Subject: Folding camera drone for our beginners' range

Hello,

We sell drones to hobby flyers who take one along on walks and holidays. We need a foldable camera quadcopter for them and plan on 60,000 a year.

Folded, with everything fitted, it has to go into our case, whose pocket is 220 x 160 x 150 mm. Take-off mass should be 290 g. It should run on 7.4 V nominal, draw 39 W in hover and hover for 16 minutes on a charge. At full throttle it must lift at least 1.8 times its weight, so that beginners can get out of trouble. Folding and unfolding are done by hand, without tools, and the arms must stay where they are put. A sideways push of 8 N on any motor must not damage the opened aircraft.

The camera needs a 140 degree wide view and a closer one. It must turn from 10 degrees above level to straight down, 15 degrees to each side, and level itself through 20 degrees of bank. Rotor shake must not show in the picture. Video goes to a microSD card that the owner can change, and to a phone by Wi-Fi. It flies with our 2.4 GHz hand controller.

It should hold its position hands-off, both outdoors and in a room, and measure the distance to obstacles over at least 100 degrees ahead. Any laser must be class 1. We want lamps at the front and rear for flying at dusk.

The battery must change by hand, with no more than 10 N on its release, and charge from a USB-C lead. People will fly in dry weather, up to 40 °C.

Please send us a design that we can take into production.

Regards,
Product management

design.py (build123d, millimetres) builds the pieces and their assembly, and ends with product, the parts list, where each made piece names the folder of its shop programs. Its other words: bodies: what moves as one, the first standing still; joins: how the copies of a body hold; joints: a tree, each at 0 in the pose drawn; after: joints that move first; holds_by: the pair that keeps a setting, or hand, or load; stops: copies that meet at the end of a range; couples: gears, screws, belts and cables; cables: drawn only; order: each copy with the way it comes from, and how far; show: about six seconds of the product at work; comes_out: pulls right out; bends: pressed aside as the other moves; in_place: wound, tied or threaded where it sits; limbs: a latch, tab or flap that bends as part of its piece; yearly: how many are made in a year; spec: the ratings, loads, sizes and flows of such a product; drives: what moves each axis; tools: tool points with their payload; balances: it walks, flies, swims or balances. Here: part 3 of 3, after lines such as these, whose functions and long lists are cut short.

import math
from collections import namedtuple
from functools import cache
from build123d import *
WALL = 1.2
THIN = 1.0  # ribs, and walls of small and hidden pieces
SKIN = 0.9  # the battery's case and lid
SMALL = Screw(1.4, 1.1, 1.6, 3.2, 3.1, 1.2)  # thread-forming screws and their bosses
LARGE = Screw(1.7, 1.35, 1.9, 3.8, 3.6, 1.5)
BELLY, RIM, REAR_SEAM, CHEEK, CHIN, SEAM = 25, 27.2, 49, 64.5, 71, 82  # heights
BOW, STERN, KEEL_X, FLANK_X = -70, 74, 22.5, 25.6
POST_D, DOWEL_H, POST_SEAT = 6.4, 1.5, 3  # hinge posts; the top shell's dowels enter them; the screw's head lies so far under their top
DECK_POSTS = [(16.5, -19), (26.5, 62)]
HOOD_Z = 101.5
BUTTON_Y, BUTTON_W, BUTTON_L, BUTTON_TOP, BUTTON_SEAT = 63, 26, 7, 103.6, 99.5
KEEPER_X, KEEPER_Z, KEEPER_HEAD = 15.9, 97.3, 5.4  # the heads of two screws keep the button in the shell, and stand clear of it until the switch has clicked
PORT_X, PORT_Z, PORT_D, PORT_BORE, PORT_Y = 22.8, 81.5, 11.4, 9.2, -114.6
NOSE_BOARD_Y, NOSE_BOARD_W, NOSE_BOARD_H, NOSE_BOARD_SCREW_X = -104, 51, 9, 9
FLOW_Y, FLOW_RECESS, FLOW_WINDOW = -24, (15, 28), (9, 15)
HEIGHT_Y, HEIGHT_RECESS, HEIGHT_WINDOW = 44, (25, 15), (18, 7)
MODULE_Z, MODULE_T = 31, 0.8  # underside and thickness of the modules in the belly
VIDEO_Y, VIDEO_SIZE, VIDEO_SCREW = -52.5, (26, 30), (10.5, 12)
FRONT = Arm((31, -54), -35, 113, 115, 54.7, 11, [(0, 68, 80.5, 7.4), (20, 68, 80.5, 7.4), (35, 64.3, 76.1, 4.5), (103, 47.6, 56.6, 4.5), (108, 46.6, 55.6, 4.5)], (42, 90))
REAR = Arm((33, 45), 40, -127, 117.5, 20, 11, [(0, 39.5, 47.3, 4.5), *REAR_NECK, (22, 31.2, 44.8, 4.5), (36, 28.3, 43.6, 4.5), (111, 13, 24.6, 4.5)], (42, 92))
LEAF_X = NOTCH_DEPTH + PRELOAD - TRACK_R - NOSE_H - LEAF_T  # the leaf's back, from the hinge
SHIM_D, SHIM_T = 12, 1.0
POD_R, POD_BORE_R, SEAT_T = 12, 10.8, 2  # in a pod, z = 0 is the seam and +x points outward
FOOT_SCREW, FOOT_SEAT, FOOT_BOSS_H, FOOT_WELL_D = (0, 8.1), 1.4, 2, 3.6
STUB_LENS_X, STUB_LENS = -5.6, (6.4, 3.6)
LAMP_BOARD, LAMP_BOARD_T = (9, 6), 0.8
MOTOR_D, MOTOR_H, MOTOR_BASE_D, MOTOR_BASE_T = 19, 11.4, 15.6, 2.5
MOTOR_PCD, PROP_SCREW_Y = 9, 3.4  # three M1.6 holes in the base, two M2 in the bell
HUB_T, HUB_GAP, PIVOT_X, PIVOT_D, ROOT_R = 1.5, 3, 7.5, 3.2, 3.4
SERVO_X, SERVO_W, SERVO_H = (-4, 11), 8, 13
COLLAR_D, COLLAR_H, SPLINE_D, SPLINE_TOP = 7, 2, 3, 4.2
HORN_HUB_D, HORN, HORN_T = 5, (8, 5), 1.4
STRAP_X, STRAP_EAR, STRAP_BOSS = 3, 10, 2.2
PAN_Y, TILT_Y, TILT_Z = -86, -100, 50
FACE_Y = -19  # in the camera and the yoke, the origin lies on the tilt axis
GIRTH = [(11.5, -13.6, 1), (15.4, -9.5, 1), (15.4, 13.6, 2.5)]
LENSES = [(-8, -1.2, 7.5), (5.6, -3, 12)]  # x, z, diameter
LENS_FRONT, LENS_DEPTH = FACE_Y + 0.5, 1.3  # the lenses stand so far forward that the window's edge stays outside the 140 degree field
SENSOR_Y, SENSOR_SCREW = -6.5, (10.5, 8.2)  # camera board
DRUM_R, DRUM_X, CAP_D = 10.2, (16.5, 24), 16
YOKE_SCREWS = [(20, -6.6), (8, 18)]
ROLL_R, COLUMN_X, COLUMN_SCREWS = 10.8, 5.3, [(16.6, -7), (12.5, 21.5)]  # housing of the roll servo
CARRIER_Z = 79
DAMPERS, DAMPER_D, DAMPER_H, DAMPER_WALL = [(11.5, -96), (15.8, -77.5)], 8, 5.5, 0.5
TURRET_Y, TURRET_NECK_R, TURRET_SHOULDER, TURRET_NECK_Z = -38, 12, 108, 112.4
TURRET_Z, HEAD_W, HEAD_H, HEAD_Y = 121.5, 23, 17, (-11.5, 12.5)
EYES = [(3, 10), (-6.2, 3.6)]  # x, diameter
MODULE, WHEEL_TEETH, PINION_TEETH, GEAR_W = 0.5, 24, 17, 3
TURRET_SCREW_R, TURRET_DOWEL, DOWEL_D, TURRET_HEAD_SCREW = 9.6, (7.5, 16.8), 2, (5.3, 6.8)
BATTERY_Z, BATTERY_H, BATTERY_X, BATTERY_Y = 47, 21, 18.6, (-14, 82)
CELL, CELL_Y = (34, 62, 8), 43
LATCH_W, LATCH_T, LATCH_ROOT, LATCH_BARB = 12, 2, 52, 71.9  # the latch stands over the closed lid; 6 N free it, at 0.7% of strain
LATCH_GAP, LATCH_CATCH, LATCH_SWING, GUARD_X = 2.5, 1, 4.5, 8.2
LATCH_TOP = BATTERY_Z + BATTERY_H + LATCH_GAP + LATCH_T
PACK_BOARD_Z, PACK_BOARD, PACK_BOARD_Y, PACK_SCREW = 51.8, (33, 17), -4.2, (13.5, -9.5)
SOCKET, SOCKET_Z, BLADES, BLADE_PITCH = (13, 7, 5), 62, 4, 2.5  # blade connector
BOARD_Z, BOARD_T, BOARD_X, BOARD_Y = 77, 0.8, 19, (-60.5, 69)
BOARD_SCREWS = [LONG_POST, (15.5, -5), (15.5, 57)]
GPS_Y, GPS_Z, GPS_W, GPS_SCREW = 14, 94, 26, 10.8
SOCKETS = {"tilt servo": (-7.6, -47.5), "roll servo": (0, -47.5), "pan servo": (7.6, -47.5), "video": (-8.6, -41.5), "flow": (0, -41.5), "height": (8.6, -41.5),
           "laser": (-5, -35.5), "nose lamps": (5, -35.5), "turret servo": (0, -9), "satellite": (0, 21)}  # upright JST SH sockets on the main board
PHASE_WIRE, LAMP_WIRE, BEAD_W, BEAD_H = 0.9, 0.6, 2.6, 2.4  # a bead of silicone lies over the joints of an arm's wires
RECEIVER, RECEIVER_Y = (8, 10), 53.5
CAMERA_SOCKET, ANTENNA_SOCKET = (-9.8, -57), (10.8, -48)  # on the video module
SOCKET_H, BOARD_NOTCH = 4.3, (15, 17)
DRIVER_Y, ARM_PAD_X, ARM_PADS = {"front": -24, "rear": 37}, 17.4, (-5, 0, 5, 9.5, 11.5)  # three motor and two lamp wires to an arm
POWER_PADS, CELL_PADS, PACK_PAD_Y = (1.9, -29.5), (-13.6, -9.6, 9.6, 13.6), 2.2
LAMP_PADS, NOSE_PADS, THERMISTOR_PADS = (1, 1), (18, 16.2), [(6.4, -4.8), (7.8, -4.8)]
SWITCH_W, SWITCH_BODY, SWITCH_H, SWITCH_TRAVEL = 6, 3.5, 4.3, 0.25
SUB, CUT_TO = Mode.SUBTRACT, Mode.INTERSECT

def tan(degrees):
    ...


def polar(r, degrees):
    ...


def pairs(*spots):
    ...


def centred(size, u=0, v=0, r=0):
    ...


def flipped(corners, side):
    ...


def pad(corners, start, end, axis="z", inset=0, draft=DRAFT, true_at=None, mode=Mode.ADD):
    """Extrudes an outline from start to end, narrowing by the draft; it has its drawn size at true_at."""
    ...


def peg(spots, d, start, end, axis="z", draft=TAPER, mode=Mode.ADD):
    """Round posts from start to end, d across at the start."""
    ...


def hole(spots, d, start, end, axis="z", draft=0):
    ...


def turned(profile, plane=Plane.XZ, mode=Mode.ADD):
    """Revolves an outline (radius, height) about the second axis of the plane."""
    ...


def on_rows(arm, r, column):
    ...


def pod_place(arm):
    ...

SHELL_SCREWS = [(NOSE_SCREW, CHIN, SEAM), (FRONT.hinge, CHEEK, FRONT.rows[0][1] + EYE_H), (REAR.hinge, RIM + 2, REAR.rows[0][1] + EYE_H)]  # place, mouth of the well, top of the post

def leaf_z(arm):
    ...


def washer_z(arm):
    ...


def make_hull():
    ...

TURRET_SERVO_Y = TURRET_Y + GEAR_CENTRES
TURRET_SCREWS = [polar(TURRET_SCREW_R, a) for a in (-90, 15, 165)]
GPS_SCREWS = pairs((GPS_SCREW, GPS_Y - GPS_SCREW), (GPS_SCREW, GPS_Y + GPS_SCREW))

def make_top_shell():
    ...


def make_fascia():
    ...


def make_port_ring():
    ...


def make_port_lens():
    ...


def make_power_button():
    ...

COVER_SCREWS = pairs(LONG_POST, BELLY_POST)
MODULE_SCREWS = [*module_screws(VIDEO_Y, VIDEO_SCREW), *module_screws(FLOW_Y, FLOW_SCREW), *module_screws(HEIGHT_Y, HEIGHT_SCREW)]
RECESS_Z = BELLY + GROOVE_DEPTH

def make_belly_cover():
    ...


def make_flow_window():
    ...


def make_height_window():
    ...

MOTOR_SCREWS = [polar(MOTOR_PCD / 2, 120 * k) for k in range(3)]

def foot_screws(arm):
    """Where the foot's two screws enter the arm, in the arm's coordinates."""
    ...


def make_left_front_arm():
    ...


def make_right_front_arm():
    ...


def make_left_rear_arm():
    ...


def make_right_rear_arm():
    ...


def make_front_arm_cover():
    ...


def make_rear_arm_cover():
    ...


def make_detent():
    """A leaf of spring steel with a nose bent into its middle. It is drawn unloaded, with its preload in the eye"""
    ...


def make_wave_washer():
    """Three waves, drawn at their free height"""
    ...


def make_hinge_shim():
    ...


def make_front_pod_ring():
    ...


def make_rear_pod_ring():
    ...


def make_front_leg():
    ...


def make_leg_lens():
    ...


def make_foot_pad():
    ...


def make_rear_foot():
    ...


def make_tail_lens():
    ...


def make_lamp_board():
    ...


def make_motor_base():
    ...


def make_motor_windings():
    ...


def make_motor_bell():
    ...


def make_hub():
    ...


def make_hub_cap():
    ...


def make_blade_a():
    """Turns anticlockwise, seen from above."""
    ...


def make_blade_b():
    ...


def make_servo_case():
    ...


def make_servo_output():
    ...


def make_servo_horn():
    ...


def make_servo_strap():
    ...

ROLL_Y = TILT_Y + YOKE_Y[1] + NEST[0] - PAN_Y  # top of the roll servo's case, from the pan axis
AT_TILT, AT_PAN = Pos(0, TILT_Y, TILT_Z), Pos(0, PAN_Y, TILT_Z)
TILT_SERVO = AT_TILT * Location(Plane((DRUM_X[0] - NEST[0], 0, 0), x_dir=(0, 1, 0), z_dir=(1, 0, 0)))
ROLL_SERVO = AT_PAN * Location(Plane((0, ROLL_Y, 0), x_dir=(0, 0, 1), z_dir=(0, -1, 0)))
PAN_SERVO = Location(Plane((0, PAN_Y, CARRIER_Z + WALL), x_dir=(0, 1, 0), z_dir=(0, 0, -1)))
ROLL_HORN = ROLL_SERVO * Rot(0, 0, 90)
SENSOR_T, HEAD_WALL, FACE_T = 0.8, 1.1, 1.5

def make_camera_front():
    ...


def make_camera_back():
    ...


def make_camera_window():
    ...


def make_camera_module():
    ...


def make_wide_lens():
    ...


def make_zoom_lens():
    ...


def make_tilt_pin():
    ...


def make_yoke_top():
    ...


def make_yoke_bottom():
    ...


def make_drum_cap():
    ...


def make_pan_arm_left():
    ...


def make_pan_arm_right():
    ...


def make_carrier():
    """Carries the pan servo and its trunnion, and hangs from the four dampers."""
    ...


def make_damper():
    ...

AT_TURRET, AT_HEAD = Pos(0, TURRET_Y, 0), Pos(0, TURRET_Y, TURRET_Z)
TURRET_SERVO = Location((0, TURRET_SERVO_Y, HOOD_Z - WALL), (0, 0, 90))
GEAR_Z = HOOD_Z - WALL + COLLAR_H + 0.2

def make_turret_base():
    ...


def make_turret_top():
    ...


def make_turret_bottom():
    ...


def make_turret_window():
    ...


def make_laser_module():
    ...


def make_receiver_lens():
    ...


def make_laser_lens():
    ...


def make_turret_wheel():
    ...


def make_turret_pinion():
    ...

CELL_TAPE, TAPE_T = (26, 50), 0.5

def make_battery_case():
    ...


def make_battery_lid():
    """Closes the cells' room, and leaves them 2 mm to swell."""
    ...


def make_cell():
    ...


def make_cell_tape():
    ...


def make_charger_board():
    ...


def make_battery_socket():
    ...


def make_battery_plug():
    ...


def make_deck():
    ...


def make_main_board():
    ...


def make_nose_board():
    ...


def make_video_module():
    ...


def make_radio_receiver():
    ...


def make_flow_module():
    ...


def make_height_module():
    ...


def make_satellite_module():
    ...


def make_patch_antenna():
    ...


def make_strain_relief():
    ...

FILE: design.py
def make_switch_body():
    with BuildPart() as body:
        pad(centred((SWITCH_W, SWITCH_W)), 0, SWITCH_BODY, draft=0)
        for y in (2.25, -2.25):
            pad(centred((9, 0.7), 0, y), 0, 0.3, draft=0)
        hole([(0, 0)], 3.7, SWITCH_BODY, SWITCH_BODY - 1.3)
    return body.part


def make_switch_plunger():
    with BuildPart() as plunger:
        peg([(0, 0)], 3.5, SWITCH_BODY - 0.8, SWITCH_H, draft=0)
    return plunger.part


# ---------------------------------------------------------------- screws
def pan_screw(d, length, head, height, point):
    with BuildPart() as screw:
        turned([(0, -length), (d / 2 - point[0], -length), (d / 2, point[1] - length), (d / 2, 0), (head / 2, 0), (head / 2, 0.55 * height), (0.35 * head, height), (0, height)])
        for size in ((0.55 * head, 0.13 * head), (0.13 * head, 0.55 * head)):
            pad(centred(size), height, 0.35 * height, draft=0, mode=SUB)
    return screw.part


def tapping_screw(screw, length):
    return pan_screw(screw.d, length, 1.9 * screw.d, 0.83 * screw.d, (0.4 * screw.d, 0.8 * screw.d))


def make_short_screw():
    return tapping_screw(SMALL, 4)


def make_small_screw():
    return tapping_screw(SMALL, 5)


def make_keeper_screw():
    with BuildPart() as screw:
        add(tapping_screw(SMALL, 3))
        peg([(0, 0)], KEEPER_HEAD, 0, 0.4, draft=0)
    return screw.part


def make_deck_screw():
    return tapping_screw(LARGE, 5)


def make_shell_screw():
    return tapping_screw(LARGE, 6)


def make_motor_screw():
    return pan_screw(1.6, 4, 3.2, 1.3, (0.2, 0.2))


def make_hub_screw():
    return pan_screw(2, 8, 4, 1.6, (0.25, 0.25))


# ---------------------------------------------------------------- places
Corner = namedtuple("Corner", "name arm side")
CORNERS = [Corner("left front", FRONT, 1), Corner("right front", FRONT, -1), Corner("left rear", REAR, 1), Corner("right rear", REAR, -1)]
UP, DOWN, FORWARD, BACKWARD = (0, 0, 1), (0, 0, -1), (0, -1, 0), (0, 1, 0)
HUB_Z = SEAT_T / 2 + MOTOR_H


def heading(corner):
    return corner.arm.angle if corner.side > 0 else 180 - corner.arm.angle


def arm_at(corner):
    return Location((corner.side * corner.arm.hinge[0], corner.arm.hinge[1], 0), (0, 0, heading(corner)))


def pod_at(corner):
    return arm_at(corner) * pod_place(corner.arm)


def rotor_at(corner):
    """The blades are flung out across the aircraft."""
    return pod_at(corner) * Rot(0, 0, -corner.side * corner.arm.angle)


def blade_at(corner, k):
    return rotor_at(corner) * Rot(0, 0, 180 * k) * Pos(PIVOT_X, 0, HUB_Z + HUB_T + HUB_GAP / 2)


def facing(point, way):
    """A place whose +z points the given way: the head of a screw looks that way."""
    return Location(Plane(point, x_dir=(0, 1, 0) if way[0] else (1, 0, 0), z_dir=way))


def lamp_at(corner):
    return pod_at(corner) * Pos(3.5 if corner.arm is FRONT else STUB_LENS_X + 1.2, 0, WALL - corner.arm.pod_depth + LAMP_BOARD_T) * Rot(0, 180, 0 if corner.arm is FRONT else 180)


FRONTS, REARS = CORNERS[:2], CORNERS[2:]
A_ROTORS, B_ROTORS = CORNERS[1:3], CORNERS[::3]
SERVOS = [TILT_SERVO, ROLL_SERVO, PAN_SERVO, TURRET_SERVO]
BOARD_TOP, PACK_TOP = BOARD_Z + BOARD_T, PACK_BOARD_Z + BOARD_T
CELL_Z = [BATTERY_Z + SKIN + TAPE_T + k * (CELL[2] + TAPE_T) for k in range(2)]

if __name__ == "__main__":
    base, windings, bell, hub, hub_cap = make_motor_base(), make_motor_windings(), make_motor_bell(), make_hub(), make_hub_cap()
    blade_a, blade_b, detent, shim, lamp = make_blade_a(), make_blade_b(), make_detent(), make_hinge_shim(), make_lamp_board()
    front_cover, rear_cover, front_ring, rear_ring = make_front_arm_cover(), make_rear_arm_cover(), make_front_pod_ring(), make_rear_pod_ring()
    leg, leg_lens, foot_pad, rear_foot, tail_lens = make_front_leg(), make_leg_lens(), make_foot_pad(), make_rear_foot(), make_tail_lens()
    servo, output, horn, strap = make_servo_case(), make_servo_output(), make_servo_horn(), make_servo_strap()
    port_ring, port_lens, drum_cap, damper, cell, tape = make_port_ring(), make_port_lens(), make_drum_cap(), make_damper(), make_cell(), make_cell_tape()
    short_screw, small_screw, deck_screw, shell_screw = make_short_screw(), make_small_screw(), make_deck_screw(), make_shell_screw()
    motor_screw, hub_screw, keeper_screw, bead, wave_washer = make_motor_screw(), make_hub_screw(), make_keeper_screw(), make_strain_relief(), make_wave_washer()
    assembly = Compound(children=[
        Location() * make_hull(),  # Hull-1
        Location() * make_top_shell(),  # Top shell-1
        Location() * make_belly_cover(),  # Belly cover-1
        Pos(0, FLOW_Y, RECESS_Z + THIN) * make_flow_window(),  # Flow window-1
        Pos(0, HEIGHT_Y, RECESS_Z + THIN) * make_height_window(),  # Height window-1
        Location() * make_fascia(),  # Fascia-1
        *[facing((x, PORT_Y, z), FORWARD) * port_ring for x, z in pairs((PORT_X, PORT_Z))],  # Port ring
        *[facing((x, PORT_Y, z), FORWARD) * port_lens for x, z in pairs((PORT_X, PORT_Z))],  # Port lens
        facing((0, NOSE_BOARD_Y + MODULE_T, PORT_Z), FORWARD) * make_nose_board(),  # Nose board-1
        Pos(0, BUTTON_Y, 0) * make_power_button(),  # Power button-1
        Location() * make_deck(),  # Deck-1
        Pos(0, 0, BOARD_Z) * make_main_board(),  # Main board-1
        *[Pos(x, y, BOARD_TOP) * bead for x, y in pairs(*[(ARM_PAD_X, y) for y in DRIVER_Y.values()])],  # Strain relief
        Pos(0, BUTTON_Y, BOARD_TOP) * make_switch_body(),  # Switch body-1
        Pos(0, BUTTON_Y, BOARD_TOP) * make_switch_plunger(),  # Switch plunger-1
        Pos(0, RECEIVER_Y, BOARD_TOP) * make_radio_receiver(),  # Radio receiver-1
        Pos(0, VIDEO_Y, MODULE_Z) * make_video_module(),  # Video module-1
        Pos(0, FLOW_Y, MODULE_Z) * make_flow_module(),  # Flow camera-1
        Pos(0, HEIGHT_Y, MODULE_Z) * make_height_module(),  # Height sensor-1
        Pos(0, GPS_Y, GPS_Z) * make_satellite_module(),  # Satellite module-1
        Pos(0, GPS_Y, GPS_Z) * make_patch_antenna(),  # Patch antenna-1
        Pos(0, BATTERY_Y[0], SOCKET_Z) * make_battery_plug(),  # Battery plug-1
        Location() * make_battery_case(),  # Battery case-1
        Location() * make_battery_lid(),  # Battery lid-1
        *[Pos(0, CELL_Y, z) * cell for z in CELL_Z],  # Cell
        *[Pos(0, CELL_Y, z - TAPE_T) * tape for z in CELL_Z],  # Cell tape
        Pos(0, PACK_BOARD_Y, PACK_BOARD_Z) * make_charger_board(),  # Charger board-1
        Pos(0, BATTERY_Y[0], SOCKET_Z) * make_battery_socket(),  # Battery socket-1
        arm_at(CORNERS[0]) * make_left_front_arm(),  # Left front arm-1
        arm_at(CORNERS[1]) * make_right_front_arm(),  # Right front arm-1
        arm_at(CORNERS[2]) * make_left_rear_arm(),  # Left rear arm-1
        arm_at(CORNERS[3]) * make_right_rear_arm(),  # Right rear arm-1
        *[arm_at(c) * front_cover for c in FRONTS],  # Front arm cover
        *[arm_at(c) * rear_cover for c in REARS],  # Rear arm cover
        *[arm_at(c) * Pos(0, 0, washer_z(c.arm)) * wave_washer for c in CORNERS],  # Wave washer
        *[arm_at(c) * Pos(0, 0, c.arm.rows[0][1] - SHIM_T) * shim for c in CORNERS],  # Hinge shim
        *[Location((c.side * (c.arm.hinge[0] + LEAF_X), c.arm.hinge[1], leaf_z(c.arm)), (0, 0, 90 - 90 * c.side)) * detent for c in CORNERS],  # Detent
        *[pod_at(c) * front_ring for c in FRONTS],  # Front pod ring
        *[pod_at(c) * rear_ring for c in REARS],  # Rear pod ring
        *[pod_at(c) * leg for c in FRONTS],  # Front leg
        *[pod_at(c) * leg_lens for c in FRONTS],  # Leg lens
        *[pod_at(c) * foot_pad for c in FRONTS],  # Foot pad
        *[pod_at(c) * rear_foot for c in REARS],  # Rear foot
        *[pod_at(c) * Pos(STUB_LENS_X, 0, -REAR.pod_depth - 0.2) * tail_lens for c in REARS],  # Tail lens
        *[lamp_at(c) * lamp for c in CORNERS],  # Lamp board
        *[pod_at(c) * Pos(0, 0, SEAT_T / 2) * base for c in CORNERS],  # Motor base
        *[pod_at(c) * Pos(0, 0, SEAT_T / 2) * windings for c in CORNERS],  # Motor windings
        *[rotor_at(c) * Pos(0, 0, SEAT_T / 2) * bell for c in CORNERS],  # Motor bell
        *[rotor_at(c) * Pos(0, 0, HUB_Z) * hub for c in CORNERS],  # Hub
        *[rotor_at(c) * Pos(0, 0, HUB_Z + HUB_T + HUB_GAP) * hub_cap for c in CORNERS],  # Hub cap
        *[blade_at(c, k) * blade_a for c in A_ROTORS for k in range(2)],  # Blade A
        *[blade_at(c, k) * blade_b for c in B_ROTORS for k in range(2)],  # Blade B
        *[place * servo for place in SERVOS],  # Servo case
        *[place * output for place in SERVOS],  # Servo output
        *[place * horn for place in (TILT_SERVO, ROLL_HORN, PAN_SERVO)],  # Servo horn
        *[place * strap for place in SERVOS[2:]],  # Servo strap
        AT_TILT * make_camera_front(),  # Camera front-1
        AT_TILT * make_camera_back(),  # Camera back-1
        AT_TILT * make_camera_window(),  # Camera window-1
        AT_TILT * make_camera_module(),  # Camera module-1
        AT_TILT * facing((LENSES[0][0], LENS_FRONT + LENS_DEPTH, LENSES[0][1]), FORWARD) * make_wide_lens(),  # Wide lens-1
        AT_TILT * facing((LENSES[1][0], LENS_FRONT + LENS_DEPTH, LENSES[1][1]), FORWARD) * make_zoom_lens(),  # Zoom lens-1
        AT_TILT * facing((-(DRUM_X[0] + GIRTH[1][0]) / 2, 0, 0), (1, 0, 0)) * make_tilt_pin(),  # Tilt pin-1
        AT_TILT * make_yoke_top(),  # Yoke top-1
        AT_TILT * make_yoke_bottom(),  # Yoke bottom-1
        *[AT_TILT * facing((side * DRUM_X[1], 0, 0), (side, 0, 0)) * drum_cap for side in (1, -1)],  # Drum cap
        AT_PAN * make_pan_arm_left(),  # Pan arm left-1
        AT_PAN * make_pan_arm_right(),  # Pan arm right-1
        Pos(0, PAN_Y, CARRIER_Z) * make_carrier(),  # Carrier-1
        *[Pos(x, y, CARRIER_Z) * damper for x, y in pairs(*DAMPERS)],  # Damper
        AT_TURRET * make_turret_base(),  # Turret base-1
        AT_HEAD * make_turret_top(),  # Turret top-1
        AT_HEAD * make_turret_bottom(),  # Turret bottom-1
        AT_HEAD * make_turret_window(),  # Turret window-1
        AT_HEAD * make_laser_module(),  # Laser module-1
        AT_HEAD * facing((EYES[0][0], HEAD_Y[0] + 1.4, 0), FORWARD) * make_receiver_lens(),  # Receiver lens-1
        AT_HEAD * facing((EYES[1][0], HEAD_Y[0] + 1.4, 0), FORWARD) * make_laser_lens(),  # Laser lens-1
        Pos(0, TURRET_Y, GEAR_Z) * make_turret_wheel(),  # Turret wheel-1
        Location((0, TURRET_SERVO_Y, GEAR_Z), (0, 0, 90)) * make_turret_pinion(),  # Turret pinion-1

        *[facing((x, y, top - POST_SEAT), DOWN) * shell_screw for spot, _, top in SHELL_SCREWS for x, y in pairs(spot)],  # Shell screw
        *[facing((x, y, BELLY + SMALL.head), DOWN) * small_screw for x, y in COVER_SCREWS],  # Belly screw
        *[Pos(x, y, MODULE_Z + MODULE_T) * short_screw for x, y in MODULE_SCREWS],  # Module screw
        *[facing((x, y, GPS_Z), DOWN) * short_screw for x, y in GPS_SCREWS],  # Satellite screw
        *[facing((x, NOSE_BOARD_Y + MODULE_T, z), BACKWARD) * short_screw for x, z in pairs((NOSE_BOARD_SCREW_X, PORT_Z))],  # Nose screw
        *[Pos(x, y, BATTERY_Z + WALL) * deck_screw for x, y in pairs(*DECK_POSTS)],  # Deck screw
        *[Pos(x, y, BOARD_TOP) * deck_screw for x, y in pairs(*BOARD_SCREWS)],  # Board screw
        *[Pos(x, y, PACK_TOP) * short_screw for x, y in pairs(PACK_SCREW)],  # Charger screw
        *[facing((x, y, KEEPER_Z), DOWN) * keeper_screw for x, y in pairs((KEEPER_X, BUTTON_Y))],  # Keeper screw
        *[arm_at(c) * facing(p - (0, 0, FOOT_SEAT), DOWN) * small_screw for c in CORNERS for p in foot_screws(c.arm)],  # Foot screw
        *[pod_at(c) * facing((x, y, -SEAT_T / 2), DOWN) * motor_screw for c in CORNERS for x, y in MOTOR_SCREWS],  # Motor screw
        *[rotor_at(c) * Pos(0, side * PROP_SCREW_Y, HUB_Z + 2 * HUB_T + HUB_GAP) * hub_screw for c in CORNERS for side in (1, -1)],  # Hub screw
        *[place * Pos(0, 0, SPLINE_TOP + HORN_T) * small_screw for place in SERVOS[:3]],  # Horn screw
        *[AT_TILT * facing((x, SENSOR_Y + SENSOR_T + WALL, z), BACKWARD) * small_screw for x, z in pairs(SENSOR_SCREW)],  # Camera screw
        *[AT_TILT * facing((x, y, -WALL), DOWN) * small_screw for x, y in pairs(*YOKE_SCREWS)],  # Yoke screw
        *[AT_PAN * facing((-WALL, y, z), (-1, 0, 0)) * small_screw for y, z in COLUMN_SCREWS],  # Pan arm screw
        *[place * facing((STRAP_X, side * STRAP_EAR, -STRAP_BOSS - THIN), DOWN) * short_screw for place in SERVOS[2:] for side in (1, -1)],  # Strap screw
        *[AT_TURRET * facing((x, y, HOOD_Z - WALL), DOWN) * small_screw for x, y in TURRET_SCREWS],  # Turret screw
        *[AT_HEAD * facing((x, y, -WALL), DOWN) * small_screw for x, y in pairs(TURRET_HEAD_SCREW)],  # Head screw
    ])


# ---------------------------------------------------------------- product
GREY, GREY_NYLON, DARK, BLACK, TINT = "#8f9296 paint", "#8f9296 plastic", "#3c3e42 paint", "#24262a plastic", "#27323c glass"
PAN_RANGE, ROLL_RANGE, TILT_RANGE, SCAN_RANGE, BLADE_SWING = [-20, 20], [-25, 25], [-15, 90], [-60, 60], 112
MOTOR = "brushless outrunner motor 1504, 2000 rpm/V, 7.4 V, 4.2 A"
SERVO = "2 g digital micro servo 15 x 8 x 13, 5 V, 0.025 N m, 180 degrees, with potentiometer"
CAMERA = "dual camera module 5 V, 140 degree and zoom lens"
LASER = "laser range finder module 5 V, class 1"
SATELLITE = "satellite receiver module 5 V with compass and 15 mm patch"
SWITCH = "tactile switch 6 x 6 x 4.3"
BEND, LANE = 3.5, 2.35  # radius of a cable's bends in diameters; the wires pass the bosses in an arm so far from its middle
# Wires in an arm: diameter, colour, y in the pod, side of the channel, height in it. Three phases, the lamp's two, and an antenna, whose end hangs free in the leg.
ARM_WIRES = [(PHASE_WIRE, "red", 1.1, 1, 0), (PHASE_WIRE, "black", 0, 1, 1), (PHASE_WIRE, "blue", -1.1, -1, 1), (LAMP_WIRE, "red", LAMP_PADS[1], -1, 0.1), (LAMP_WIRE, "black", -LAMP_PADS[1], -1, -0.7), (0.8, "grey", 0, 1, -0.95)]
SERVO_TORQUE, SERVO_SPEED = (0.012, 0.025), 500


def copies(name, *numbers):
    return [f"{name}-{n}" for n in numbers or [1]]


def first(name, count):
    return copies(name, *range(1, count + 1))


def one(*names):
    return [f"{name}-1" for name in names]


def made(material, finish, *names, **words):
    return {name: {"folder": name.lower().replace(" ", "_"), "material": material, "finish": finish, **words} for name in names}


def bought(what, finish, grams, *names, **words):
    return {name: {"bought": what, "finish": finish, "grams": grams, **words} for name in names}


def screws(size, *names):
    return {name: {"bought": size, "finish": "blackened steel"} for name in names}


def tapped(d, pitch, spots, start, end):
    return [{"male": False, "d": d, "pitch": pitch, "from": [x, y, start], "to": [x, y, end]} for x, y in spots]


def put(what, way=UP, travel=30):
    return {"put": [what] if isinstance(what, str) else what, "from": list(way), "travel": travel}


def group(name, base, *steps):
    return {"group": name, "steps": [{"put": [base] if isinstance(base, str) else base}, *steps]}


def against(way):
    return [-v for v in way]


def hinge(name, on, moves, at, axis, **words):
    return {"name": name, "type": "hinge", "on": on, "moves": moves, "at": list(at), "axis": list(axis), **words}


def own(corner):
    """The copies that belong to one corner, by the name of their piece."""
    k, end = CORNERS.index(corner), "Front" if corner.arm is FRONT else "Rear"
    names = {piece: copies(piece, k + 1) for piece in ("Detent", "Lamp board", "Motor base", "Motor windings", "Motor bell", "Hub", "Hub cap")}
    names |= {piece: copies(piece, *range(n * k + 1, n * k + n + 1)) for piece, n in (("Foot screw", 2), ("Motor screw", 3), ("Hub screw", 2))}
    foot = ("Front leg", "Leg lens", "Foot pad") if corner.arm is FRONT else ("Rear foot", "Tail lens")
    names |= {role: copies(piece, k % 2 + 1) for role, piece in zip(("Cover", "Ring", "Foot", "Lens", "Pad"), (f"{end} arm cover", f"{end} pod ring", *foot))}
    hand, rotors = ("A", A_ROTORS) if corner in A_ROTORS else ("B", B_ROTORS)
    return {"Pad": [], **names, "Arm": one(f"{corner.name.capitalize()} arm"), "Blade": copies(f"Blade {hand}", *(2 * rotors.index(corner) + n for n in (1, 2)))}


def listed(corner, *roles):
    return [name for role in roles for name in own(corner)[role]]


def pod_up(corner):
    return list(pod_at(corner).z_axis.direction)


def spin(corner):
    return 1 if corner in A_ROTORS else -1


def stowed(*corners):
    """The hubs are turned across their arms, and the blades laid along them."""
    pose = {f"{c.name} rotor": spin(c) * (90 + c.side * c.arm.angle) for c in corners}
    return pose | {f"{c.name} blade {k + 1}": way * 90 + math.copysign(9, c.side * c.arm.fold) for c in corners for k, way in enumerate((1, -1))}


def folded(*corners):
    return {f"{c.name} fold": abs(c.arm.fold) for c in corners}


def corner_joints(c):
    behind = REARS[c.side < 0]
    before = stowed(c) if c is behind else stowed(behind) | folded(behind) | stowed(c)
    return [
        hinge(f"{c.name} fold", "airframe", f"{c.name} arm", arm_at(c).position + (0, 0, c.arm.rows[0][1]), (0, 0, c.side * math.copysign(1, c.arm.fold)), range=[0, abs(c.arm.fold)], after=before, holds_by=listed(c, "Detent", "Arm"), lifted=True),
        hinge(f"{c.name} rotor", f"{c.name} arm", f"{c.name} rotor", pod_at(c).position, [spin(c) * v for v in pod_up(c)]),
        *[hinge(f"{c.name} blade {k + 1}", f"{c.name} rotor", f"{c.name} blade {k + 1}", blade_at(c, k).position, pod_up(c), range=[-BLADE_SWING, BLADE_SWING], holds_by="load") for k in range(2)],  # the blades swing freely, and the spin flings them out
    ]


def corner_joins(c):
    """The cover is welded by ultrasound before the wires are drawn in; the edge that melts is left off"""
    return [[*listed(c, a, b), how] for a, b, how in (("Cover", "Arm", "weld"), ("Ring", "Arm", "glue"), ("Lens", "Foot", "glue"), ("Lamp board", "Foot", "glue"), ("Pad", "Foot", "glue")) if own(c)[a]]


def corner_steps(c):
    up, out, names = pod_up(c), pod_at(c).x_axis.direction, own(c)
    lens = [put(names["Lens"], out, 10), put(names["Pad"], against(up), 10)] if c.arm is FRONT else [put(names["Lens"], against(up), 10)]
    return [
        group(f"{c.name} foot", names["Foot"], *lens, put(names["Lamp board"], up, 15)),
        group(f"{c.name} arm", names["Arm"], put(names["Cover"], DOWN), put(listed(c, "Motor base", "Motor windings", "Motor bell"), up), put(names["Motor screw"], against(up), 15), put(names["Ring"], up),
              put(f"@{c.name} foot", against(up)), put(names["Foot screw"], DOWN, 15)),
    ]


def propeller_steps(c):
    return [put(own(c)[role], pod_up(c), 15) for role in ("Hub", "Blade", "Hub cap", "Hub screw")]


def lead(d, colour, *stretches):
    """A cable along straight runs with round bends; each stretch is a body and its corners."""
    corners = [(body, Vector(point)) for body, points in stretches for point in points]
    ways = [(b - a).normalized() for (_, a), (_, b) in zip(corners, corners[1:])]
    through = [(*corners[0], ways[0])]
    for (body, corner), come, go in zip(corners[1:], ways, ways[1:]):
        reach = BEND * d * tan(come.get_angle(go) / 2) + 0.1
        through += [(body, corner - come * reach, come), (body, corner + go * reach, go)]
    through.append((*corners[-1], ways[-1]))
    return {"d": d, "finish": f"{colour} rubber", "through": [[body, list(point), list(way)] for body, point, way in through]}


def placed(place, *points):
    return [(place * Pos(point)).position for point in points]


def arm_wire(c, k):
    """From the pod along the channel, round the hinge post inside the eye, up out of it, and to a board by a loop that has more slack than folding takes."""
    arm, (d, colour, y, side, tier) = c.arm, ARM_WIRES[k]
    (_, low, top, _), front = arm.rows[0], c.arm is FRONT
    lamp = (pod_place(arm).inverse() * arm_at(c).inverse() * lamp_at(c) * Pos(LAMP_PADS[0], 0)).position
    y *= 1 if k < 3 else c.side if front else -c.side  # the lamp boards are not handed
    start = [(-7, y, 4.6), (-7.2, y, -5.2)] if k < 3 else [(lamp.X, y, lamp.Z), (lamp.X, y, -6)] if k < 5 else [(-5, y, -40), (-2.2, y, -15), (-2.2, y, -6.6)]
    lane = [(r, side * LANE, (on_rows(arm, r, 1) + on_rows(arm, r, 2)) / 2 + tier) for r in (97, 36)]
    z, rise = low + 3.2 + tier, top - low - 3
    eye = [(18, side * LANE, z), (5.4, side * LANE, z), *[(*polar(5.6, side * a), z + f * rise) for a, f in ((52, 0), (88, 0.08), (122 - 6 * tier, 0.4))]]
    out = (*polar(5.4, side * (152 - 13 * tier)), top + 2)
    inside = [*placed(pod_place(arm), *start), *lane, *eye, out, (*out[:2], top + 6.5 - tier)]
    if k == 5:
        x, y = ANTENNA_SOCKET
        body = [(13.5, -61, top + 6), (13.5, -46, top + 6), (20.1, -46, top + 6), (20.1, -46, 54), (18, -24, 54), (x, -24, 40), (x, y, 40), (x, y, MODULE_Z + MODULE_T + 1.25)]
    else:
        pad_y = DRIVER_Y["front" if front else "rear"] + ARM_PADS[k]
        step = 1.1 * k
        high, turn = BOARD_TOP + 10.4 + step, 51 + 4 * side - step
        loop = [(10.5, -62, high), (10.5, pad_y - 6, high)] if front else [(22, turn, 55.5 + step), (22, turn, 73 - step), (22, 26 - step, 73 - step), (22, 26 - step, high)]
        body = [*loop, (ARM_PAD_X, pad_y, high), (ARM_PAD_X, pad_y, BOARD_TOP)]
    on_left = placed(arm_at(c._replace(side=1)), *inside)
    return lead(d, colour, (f"{c.name} arm", [(c.side * p.X, p.Y, p.Z) for p in on_left]), ("airframe", flipped(body, c.side)))


def plugged(socket, rise=4.6):
    x, y = SOCKETS[socket]
    return [(x, y, BOARD_TOP + SOCKET_H + rise), (x, y, BOARD_TOP + SOCKET_H)]


def through_notch(x, y, socket, rise=4.6):
    return [(x, y, 64), (x, y, BOARD_TOP + SOCKET_H + rise), *plugged(socket, rise)]


def service_loop(socket, x, y, z):
    """Slack for plugging a lead in while the top shell stands beside the hull."""
    end = plugged(socket)
    return [(x, y, z), (end[0][0], y, end[0][2]), *end]


def through_yoke(z):
    return "yoke", placed(AT_TILT, (-20.8, 0, z), (-20.4, 13.5, z), (-16.3, 19.5, z), (-15.5, 25, z))


def servo_unit(n):
    return [f"Servo case-{n}", f"Servo output-{n}"]


LEFT, RIGHT = (1, 0, 0), (-1, 0, 0)
CAMERA_UNIT, LASER_UNIT = one("Camera module", "Wide lens", "Zoom lens"), one("Laser module", "Receiver lens", "Laser lens")
TURRET_RATIO = WHEEL_TEETH / PINION_TEETH

product = {
    "name": "Foldable camera quadcopter",
    "yearly": 60000,
    "balances": True,
    "pieces": {
        **made("ABS", GREY, "Hull", "Top shell", "Belly cover", "Fascia", "Power button", "Turret base", "Battery case", "Battery lid"),
        **made("PA6-GF30", GREY_NYLON, "Left front arm", "Right front arm", "Left rear arm", "Right rear arm", "Front arm cover", "Rear arm cover"),
        **made("ABS", GREY, "Front pod ring", "Rear pod ring", "Front leg", "Rear foot"),
        **made("ABS", DARK, "Camera front", "Camera back", "Yoke top", "Yoke bottom", "Drum cap", "Pan arm left", "Pan arm right", "Turret top", "Turret bottom"),
        **made("ABS", BLACK, "Deck", "Carrier", "Servo strap"),
        **made("PA6", "white plastic", "Turret wheel"),
        **made("ABS", "#d9dbdd paint", "Port ring"),
        **made("PC", TINT, "Port lens", "Height window", "Turret window", "Camera window", "Leg lens", "Tail lens"),
        **made("PC", "clear", "Flow window"),
        **made("PA6-GF30", BLACK, "Blade A", "Blade B", "Hub", "Hub cap"),
        **made("acetal (POM)", "white plastic", "Hinge shim", "Tilt pin", "Turret pinion"),
        **made("stainless spring steel 301", "stainless steel", "Detent", flexible=True),
        **made("TPE", "black rubber", "Foot pad"),
        **made("foam", "black foam", "Cell tape"),
        **made("FR4", "black", "Main board", "Nose board", "Lamp board", "Charger board"),
        **bought(MOTOR, "black aluminium", 1.3, "Motor base", threads=tapped(1.6, 0.35, MOTOR_SCREWS, 0, MOTOR_BASE_T)),
        **bought(MOTOR, "copper", 4.2, "Motor windings"),
        **bought(MOTOR, "blackened steel", 4.4, "Motor bell", threads=tapped(2, 0.4, [(0, PROP_SCREW_Y), (0, -PROP_SCREW_Y)], MOTOR_H, MOTOR_H - 2.6)),
        **bought(SERVO, "black plastic", 2, "Servo case"),
        **bought(SERVO, "white plastic", 0.1, "Servo output", "Servo horn"),
        **bought(CAMERA, "black plastic", 4, "Camera module"),
        **bought(CAMERA, "#6f8fa3 glass", 0.1, "Wide lens", "Zoom lens"),
        **bought(LASER, "black plastic", 2.5, "Laser module"),
        **bought(LASER, "#6f8fa3 glass", 0.1, "Receiver lens"),
        **bought(LASER, "#6f8fa3 glass", 0.02, "Laser lens"),
        **bought("Wi-Fi video module 5 V with microSD socket", "black plastic", 4, "Video module"),
        **bought("2.4 GHz remote-control receiver module 5 V, solder-down, with wire antenna", "black plastic", 0.5, "Radio receiver"),
        **bought("hollow gimbal damper ball 8 mm, silicone 30 Shore A, 0.7 N/mm", "grey rubber", 0.15, "Damper", material="silicone"),
        **bought("wave washer 6.6 x 9 x 0.15, free height 0.8", "stainless steel", 0.04, "Wave washer", material="stainless spring steel 301", flexible=True),
        **bought("optical flow camera module 5 V", "black plastic", 1, "Flow camera"),
        **bought("infrared height sensor module 5 V", "black plastic", 1, "Height sensor"),
        **bought(SATELLITE, "black plastic", 2, "Satellite module"),
        **bought(SATELLITE, "beige ceramic", 3.5, "Patch antenna"),
        **bought("lithium polymer pouch cell 803462, 3.7 V 1600 mAh 15 C, with protection and thermistor", "aluminium", 32, "Cell"),
        **bought("blade battery plug, 4 poles, 2.5 pitch, 10 A a pole", "black plastic", 0.8, "Battery plug"),
        **bought("blade battery socket, 4 poles, 2.5 pitch, 10 A a pole", "black plastic", 0.8, "Battery socket"),
        **bought(SWITCH, "black plastic", 0.1, "Switch body", "Switch plunger"),
        **bought("neutral-cure silicone adhesive, a poured bead", "white rubber", 0.1, "Strain relief"),
        **screws("TAPPING 1.4x4", "Module screw", "Satellite screw", "Nose screw", "Charger screw", "Strap screw"),
        **bought("washer-head tapping screw 1.4 x 3", "blackened steel", 0.13, "Keeper screw", threads=[{"male": True, "d": SMALL.d, "pitch": -0.45, "from": [0, 0, 0], "to": [0, 0, -3]}]),
        **screws("TAPPING 1.4x5", "Belly screw", "Foot screw", "Camera screw", "Yoke screw", "Pan arm screw", "Turret screw", "Head screw", "Horn screw"),
        **screws("TAPPING 1.7x5", "Deck screw", "Board screw"),
        **screws("TAPPING 1.7x6", "Shell screw"),
        **screws("ISO7045 M1.6x4", "Motor screw"),  # these two kinds come with a patch of thread lock
        **screws("ISO7045 M2x8", "Hub screw"),
    },
    "bodies": {
        "airframe": ["Hull-1"],
        **{f"{c.name} arm": listed(c, "Arm", "Cover", "Ring", "Foot", "Lens", "Pad", "Lamp board", "Motor base", "Motor windings", "Foot screw", "Motor screw") for c in CORNERS},
        **{f"{c.name} rotor": listed(c, "Motor bell", "Hub", "Hub cap", "Hub screw") for c in CORNERS},
        **{f"{c.name} blade {k + 1}": [blade] for c in CORNERS for k, blade in enumerate(own(c)["Blade"])},
        "pan arm": [*one("Pan arm left", "Pan arm right"), *first("Pan arm screw", 2), "Servo output-3", "Servo horn-3", "Horn screw-3", "Servo case-2"],
        "yoke": [*one("Yoke top", "Yoke bottom"), *first("Yoke screw", 4), *first("Drum cap", 2), *first("Servo output", 2), *first("Servo horn", 2), *first("Horn screw", 2)],
        "camera": [*one("Camera front", "Camera back", "Camera window", "Tilt pin", "Servo case"), *CAMERA_UNIT, *first("Camera screw", 2)],
        "turret": [*one("Turret top", "Turret bottom", "Turret window", "Turret wheel"), *LASER_UNIT, *first("Head screw", 2)],
        "turret pinion": ["Turret pinion-1", "Servo output-4"],
        "battery": [*one("Battery case", "Battery lid", "Charger board", "Battery socket"), *first("Cell", 2), *first("Cell tape", 2), *first("Charger screw", 2)],
        "button": one("Power button", "Switch plunger"),
    },
    "joins": [
        *[join for c in CORNERS for join in corner_joins(c)],
        *[[name, "Belly cover-1", "glue"] for name in one("Flow window", "Height window")],
        *[join for n in (1, 2) for join in ([f"Port ring-{n}", "Fascia-1", "glue"], [f"Port lens-{n}", f"Port ring-{n}", "glue"], [f"Drum cap-{n}", "Yoke top-1", "glue"], [f"Cell tape-{n}", f"Cell-{n}", "glue"])],
        ["Cell tape-1", "Battery case-1", "glue"], ["Cell tape-2", "Cell-1", "glue"], ["Battery socket-1", "Battery case-1", "glue"],
        ["Battery lid-1", "Battery case-1", "weld"],  # by ultrasound; the ridge that melts is left off
        *[[lens, unit[0], "glue"] for unit in (CAMERA_UNIT, LASER_UNIT) for lens in unit[1:]],
        ["Camera window-1", "Camera front-1", "glue"], *[[name, "Main board-1", "solder"] for name in one("Switch body", "Radio receiver")], ["Battery plug-1", "Deck-1", "glue"],
        ["Turret wheel-1", "Turret bottom-1", "glue"], ["Turret pinion-1", "Servo output-4", "press"],  # a flat and a spline carry their torque
        ["Power button-1", "Switch plunger-1", "rests"],
        *[[bead, "Main board-1", "glue"] for bead in first("Strain relief", 4)],
    ],
    "joints": [
        *[joint for c in CORNERS for joint in corner_joints(c)],
        hinge("camera pan", "airframe", "pan arm", (0, PAN_Y, CARRIER_Z), UP, range=PAN_RANGE),
        hinge("camera roll", "pan arm", "yoke", (0, PAN_Y + ROLL_Y, TILT_Z), FORWARD, range=ROLL_RANGE),
        hinge("camera tilt", "yoke", "camera", (0, TILT_Y, TILT_Z), LEFT, range=TILT_RANGE),
        hinge("turret scan", "airframe", "turret", (0, TURRET_Y, TURRET_NECK_Z), UP, range=SCAN_RANGE),
        hinge("turret pinion", "airframe", "turret pinion", (0, TURRET_SERVO_Y, GEAR_Z), UP),
        {"name": "battery", "type": "slide", "on": "airframe", "moves": "battery", "at": [0, STERN, SOCKET_Z], "axis": list(BACKWARD), "range": [0, STERN - BATTERY_Y[0]], "comes_out": True, "after": {"latch": LATCH_SWING}, "holds_by": one("Battery lid", "Top shell")},
        {"name": "power button", "type": "slide", "on": "airframe", "moves": "button", "at": [0, BUTTON_Y, BUTTON_TOP], "axis": list(DOWN), "range": [0, SWITCH_TRAVEL], "holds_by": one("Switch plunger", "Switch body")},
    ],
    "stops": [{"joint": f"{c.name} fold", "at": at, "between": [*own(c)["Arm"], "Hull-1"]} for c in CORNERS for at in (0, abs(c.arm.fold))],
    "bends": [listed(c, "Detent", "Arm") for c in CORNERS],
    "limbs": [{"name": "latch", "of": "Battery lid-1", "box": [[-LATCH_W / 2 - 0.5, LATCH_ROOT + 0.5, LATCH_TOP - LATCH_T - 0.5], [LATCH_W / 2 + 0.5, BATTERY_Y[1] + 1, LATCH_TOP + 2]], "at": [0, LATCH_ROOT + 0.5, LATCH_TOP - LATCH_T / 2], "axis": list(RIGHT), "range": [0, LATCH_SWING]}],
    "couples": [{"follows": "turret pinion", "drive": "turret scan", "ratio": -TURRET_RATIO, "between": one("Turret pinion", "Turret wheel")}],
    "drives": [
        *[{"joint": f"{c.name} rotor", "by": listed(c, "Motor windings", "Motor bell"), "rated": 0.012, "peak": 0.018, "speed": 66000} for c in CORNERS],
        *[{"joint": f"camera {axis}", "by": servo_unit(n + 1), "rated": SERVO_TORQUE[0], "peak": SERVO_TORQUE[1], "speed": SERVO_SPEED} for n, axis in enumerate(("tilt", "roll", "pan"))],
        {"joint": "turret scan", "by": servo_unit(4), "rated": 0.015, "peak": 0.03, "speed": 350},
    ],
    "tools": [{"on": "Camera front-1", "at": [0, TILT_Y + FACE_Y, TILT_Z], "payload_kg": 0}],
    # 7.4 V, 18 A at most: two cells, through the 20 A fuse on the charger board and the blade plug to the main board, whose four bridges drive the motors (4.2 A each, three wires an arm).
    # The controller measures the battery and gives the motors no more than 7.4 V: 4 x 3.8 A at full throttle, and 1.8 A for both converters. An arm's wires are soldered in from above.
    # 5 V, 2 A, electronics: converter on the main board, started by the power button, whose switch carries only the converter's enable current; a capacitor keeps it on through a reset. It gives 1.15 A:
    # video module 0.33 and the camera on its socket 0.25; flow, height, laser and satellite modules and lamps, each on a lead of its own, 0.27; the receiver of the hand controller 0.1; the 3.3 V rail 0.2.
    # 5 V, 2 A, servos: a second converter, for four servos of 0.3 A each.
    # 3.3 V, 0.6 A, of which 0.2 are used: regulator on the main board, for the controllers, gyroscope and barometer. Holding the button stops the motors and drops the low rails.
    # The lead of a servo or a module has three to six cores and a JST SH plug; it is drawn as one cable that ends in its socket
    "cables": [
        *[arm_wire(c, k) for c in CORNERS for k in range(6 if c.arm is FRONT else 5)],
        *[lead(1.8, colour, ("airframe", [(x, BATTERY_Y[0] - 6, SOCKET_Z), (x, y, SOCKET_Z), (x, y, BOARD_Z)])) for (x, y), colour in zip(pairs(POWER_PADS), ("red", "black"))],
        *[lead(1.8, colour, ("battery", [(x, BATTERY_Y[0] + SOCKET[1], SOCKET_Z), (x, PACK_PAD_Y, SOCKET_Z), (x, PACK_PAD_Y, PACK_TOP)])) for (x, _), colour in zip(pairs(POWER_PADS), ("red", "black"))],
        *[lead(1.4, colour, ("battery", [(x, CELL_Y - CELL[1] / 2, z), (x, PACK_PAD_Y, 61), (x, PACK_PAD_Y, PACK_TOP)])) for x, z, colour in zip(CELL_PADS, (56, 56, 61, 61), ("red", "black") * 2)],
        *[lead(0.6, "white", ("battery", [(x, CELL_Y - CELL[1] / 2, 58), (x, y, 58), (x, y, PACK_TOP)])) for x, y in THERMISTOR_PADS],
        lead(0.7, "brown", ("camera", placed(TILT_SERVO, (0, 0.9, -SERVO_H))), through_yoke(0.9), ("airframe", [(-12.5, -64, 54), (-12.5, -42, 54), (-6, -42, 64), *through_notch(-6, -56, "tilt servo", 2.8)])),
        lead(1.2, "black", ("camera", placed(AT_TILT, (-4, SENSOR_Y + SENSOR_T, -0.5), (-4, 0, -0.5))), through_yoke(-0.5), ("airframe", [(-13, -64, 50), (-12.5, -22, 50), (CAMERA_SOCKET[0], -22, 41), (*CAMERA_SOCKET, 41), (*CAMERA_SOCKET, MODULE_Z + MODULE_T + SOCKET_H)])),
        lead(0.7, "brown", ("pan arm", placed(ROLL_SERVO, (8, 0, -SERVO_H))), ("airframe", [(0, -46, 58), (0, -46, 64), *through_notch(0, -57, "roll servo", 2.8)])),
        lead(0.7, "brown", ("airframe", [*placed(PAN_SERVO, (SERVO_X[1], 0, -11), (20, 0, -11)), *plugged("pan servo")])),
        lead(0.7, "brown", ("airframe", [*placed(TURRET_SERVO, (SERVO_X[1], 0, -11), (SERVO_X[1] + 3, 0, -11)), *service_loop("turret servo", 7, 16, 89.5)])),
        lead(1, "black", ("turret", placed(AT_HEAD, (0, -3.7, 0), (0, 0, 0), (0, 0, -26.5))), ("airframe", [(-8, TURRET_Y, 95), (-8, -14, 95), (-4.5, -4, 89.5), (-4.5, 10, 89.5), (-13, 10, 87), *plugged("laser")])),
        lead(1, "black", ("airframe", [(8, GPS_Y + 9, GPS_Z), (8, GPS_Y + 9, GPS_Z - 4), *service_loop("satellite", 8, 56, GPS_Z - 4)])),
        *[lead(0.7, colour, ("airframe", [(x, NOSE_BOARD_Y + MODULE_T, PORT_Z), (x, -100.5, PORT_Z), (x, -100.5, 89), (19.2 + pin, -72 + 2 * pin, 89), (5 + pin, -66 + 2 * pin, 89), *[(u + pin, v, z) for u, v, z in plugged("nose lamps", 6.5)]]))
          for x, pin, colour in zip(NOSE_PADS, (0.5, -0.5), ("red", "black"))],
        lead(1.2, "black", ("airframe", [(-3, -44, MODULE_Z + 3.2), (-3, -44, 40), (-5, -28, 44), *through_notch(-3, -54, "video")])),
        lead(0.6, "grey", ("airframe", [(-3, RECEIVER_Y + 4, BOARD_TOP + MODULE_T), (-3, RECEIVER_Y + 4, 94), (-18, RECEIVER_Y - 3, 94)])),  # the receiver's antenna, a quarter wave long
        lead(1.2, "black", ("airframe", [(0, FLOW_Y, MODULE_Z + MODULE_T), (0, FLOW_Y, 42), *through_notch(2.4, -54, "flow")])),
        lead(1.2, "black", ("airframe", [(5.5, HEIGHT_Y, MODULE_Z + MODULE_T), (5.5, HEIGHT_Y, 38), (5.5, -40, 40), *through_notch(5.5, -54, "height")])),
    ],
    "order": [
        {"put": ["Hull-1"]},
        group("deck", "Deck-1", put("Battery plug-1", DOWN)),
        put("@deck", UP, 45), put(first("Deck screw", 4), UP, 45),
        put(first("Detent", 4), UP, 45), put(first("Wave washer", 4), UP, 45), put(first("Hinge shim", 4), UP, 45),
        *[step for c in CORNERS for step in (*corner_steps(c), put(f"@{c.name} arm", UP, 55))],
        group("main board", "Main board-1", put(one("Switch body", "Switch plunger")), put("Radio receiver-1")),
        put("@main board"), put(first("Board screw", 6)), {"put": first("Strain relief", 4), "in_place": "poured"},
        group("roll servo", servo_unit(2), put("Servo horn-2", FORWARD), put("Horn screw-2", FORWARD)),
        group("carrier", "Carrier-1", put(servo_unit(3)), put("Servo strap-1"), put(first("Strap screw", 2)), put("Servo horn-3", DOWN), put("Horn screw-3", DOWN)),
        group("pan arm", "Pan arm left-1", put("@roll servo", RIGHT), put("@carrier", RIGHT), put("Pan arm right-1", RIGHT), put(first("Pan arm screw", 2), RIGHT)),
        group("camera", "Camera front-1", put("Camera window-1", BACKWARD), put(CAMERA_UNIT, BACKWARD), put(servo_unit(1), BACKWARD), put("Tilt pin-1", BACKWARD),
              put("Camera back-1", BACKWARD), put(first("Camera screw", 2), BACKWARD), put("Servo horn-1", LEFT), put("Horn screw-1", LEFT)),
        group("gimbal", "Yoke bottom-1", put("@camera"), put("@pan arm"), {"put": ["Yoke top-1"], "path": [[0, 0, 13.75], [0, -50, 0]]},
              put(first("Yoke screw", 4), DOWN), put("Drum cap-1", LEFT), put("Drum cap-2", RIGHT), put(first("Damper", 4))),
        {"put": ["@gimbal"], "path": [[0, -9, 0], [0, 0, -70]]},
        group("fascia", "Fascia-1", put(first("Port ring", 2), FORWARD), put(first("Port lens", 2), FORWARD), put("Nose board-1", BACKWARD), put(first("Nose screw", 2), BACKWARD)),
        put("@fascia"),
        group("belly", "Belly cover-1", put(one("Flow window", "Height window")), put(one("Video module", "Flow camera", "Height sensor")), put(first("Module screw", 6))),
        put("@belly", DOWN), put(first("Belly screw", 4), DOWN),
        group("laser", LASER_UNIT, put("Turret window-1", FORWARD)),
        group("turret", "Turret bottom-1", put("@laser"), put("Turret top-1"), put(first("Head screw", 2), DOWN), put("Turret base-1", DOWN), put("Turret wheel-1", DOWN)),
        group("top shell", "Top shell-1", put(servo_unit(4), DOWN, 60), put("Servo strap-2", DOWN, 60), put(copies("Strap screw", 3, 4), DOWN, 60), put("Turret pinion-1"), put("@turret"), put(first("Turret screw", 3), DOWN, 60),
              put(one("Satellite module", "Patch antenna"), DOWN, 60), put(first("Satellite screw", 4), DOWN, 60), put("Power button-1", DOWN, 60), put(first("Keeper screw", 2), DOWN, 60)),
        put("@top shell", UP, 60), put(first("Shell screw", 6), DOWN, 60),
        *[step for c in CORNERS for step in propeller_steps(c)],
        group("battery", "Battery case-1", put("Charger board-1"), put(first("Charger screw", 2)), {"put": ["Battery socket-1"], "path": [[0, 4, 0], [0, 0, 20]]},
              put("Cell tape-1"), put("Cell-1"), put("Cell tape-2"), put("Cell-2"), put("Battery lid-1")),
        put("@battery", BACKWARD, 100),
    ],
    "show": [
        {"move": {f"{c.name} rotor": 720 for c in CORNERS} | {"turret scan": SCAN_RANGE[1], "camera pan": PAN_RANGE[1]}, "seconds": 1, "steady": True},
        {"move": {f"{c.name} rotor": 1440 for c in CORNERS} | {"turret scan": SCAN_RANGE[0], "camera pan": PAN_RANGE[0]}, "seconds": 1, "steady": True},
        {"move": {f"{c.name} rotor": 2160 for c in CORNERS} | {"turret scan": 0, "camera pan": 0, "camera tilt": TILT_RANGE[1]}, "seconds": 1, "steady": True},
        {"move": {f"{c.name} rotor": 2880 for c in CORNERS} | {"camera tilt": 0, "camera roll": ROLL_RANGE[1]}, "seconds": 1, "steady": True},
        {"move": {name: value + 2880 * name.endswith("rotor") for name, value in stowed(*CORNERS).items()} | {"camera roll": 0}, "seconds": 0.8},
        {"move": folded(*REARS), "seconds": 0.8},
        {"move": folded(*FRONTS), "seconds": 0.8},
    ],
    "spec": {"grams": 290, "volts": 7.4, "watts": 39, "run_hours": 0.27},
}
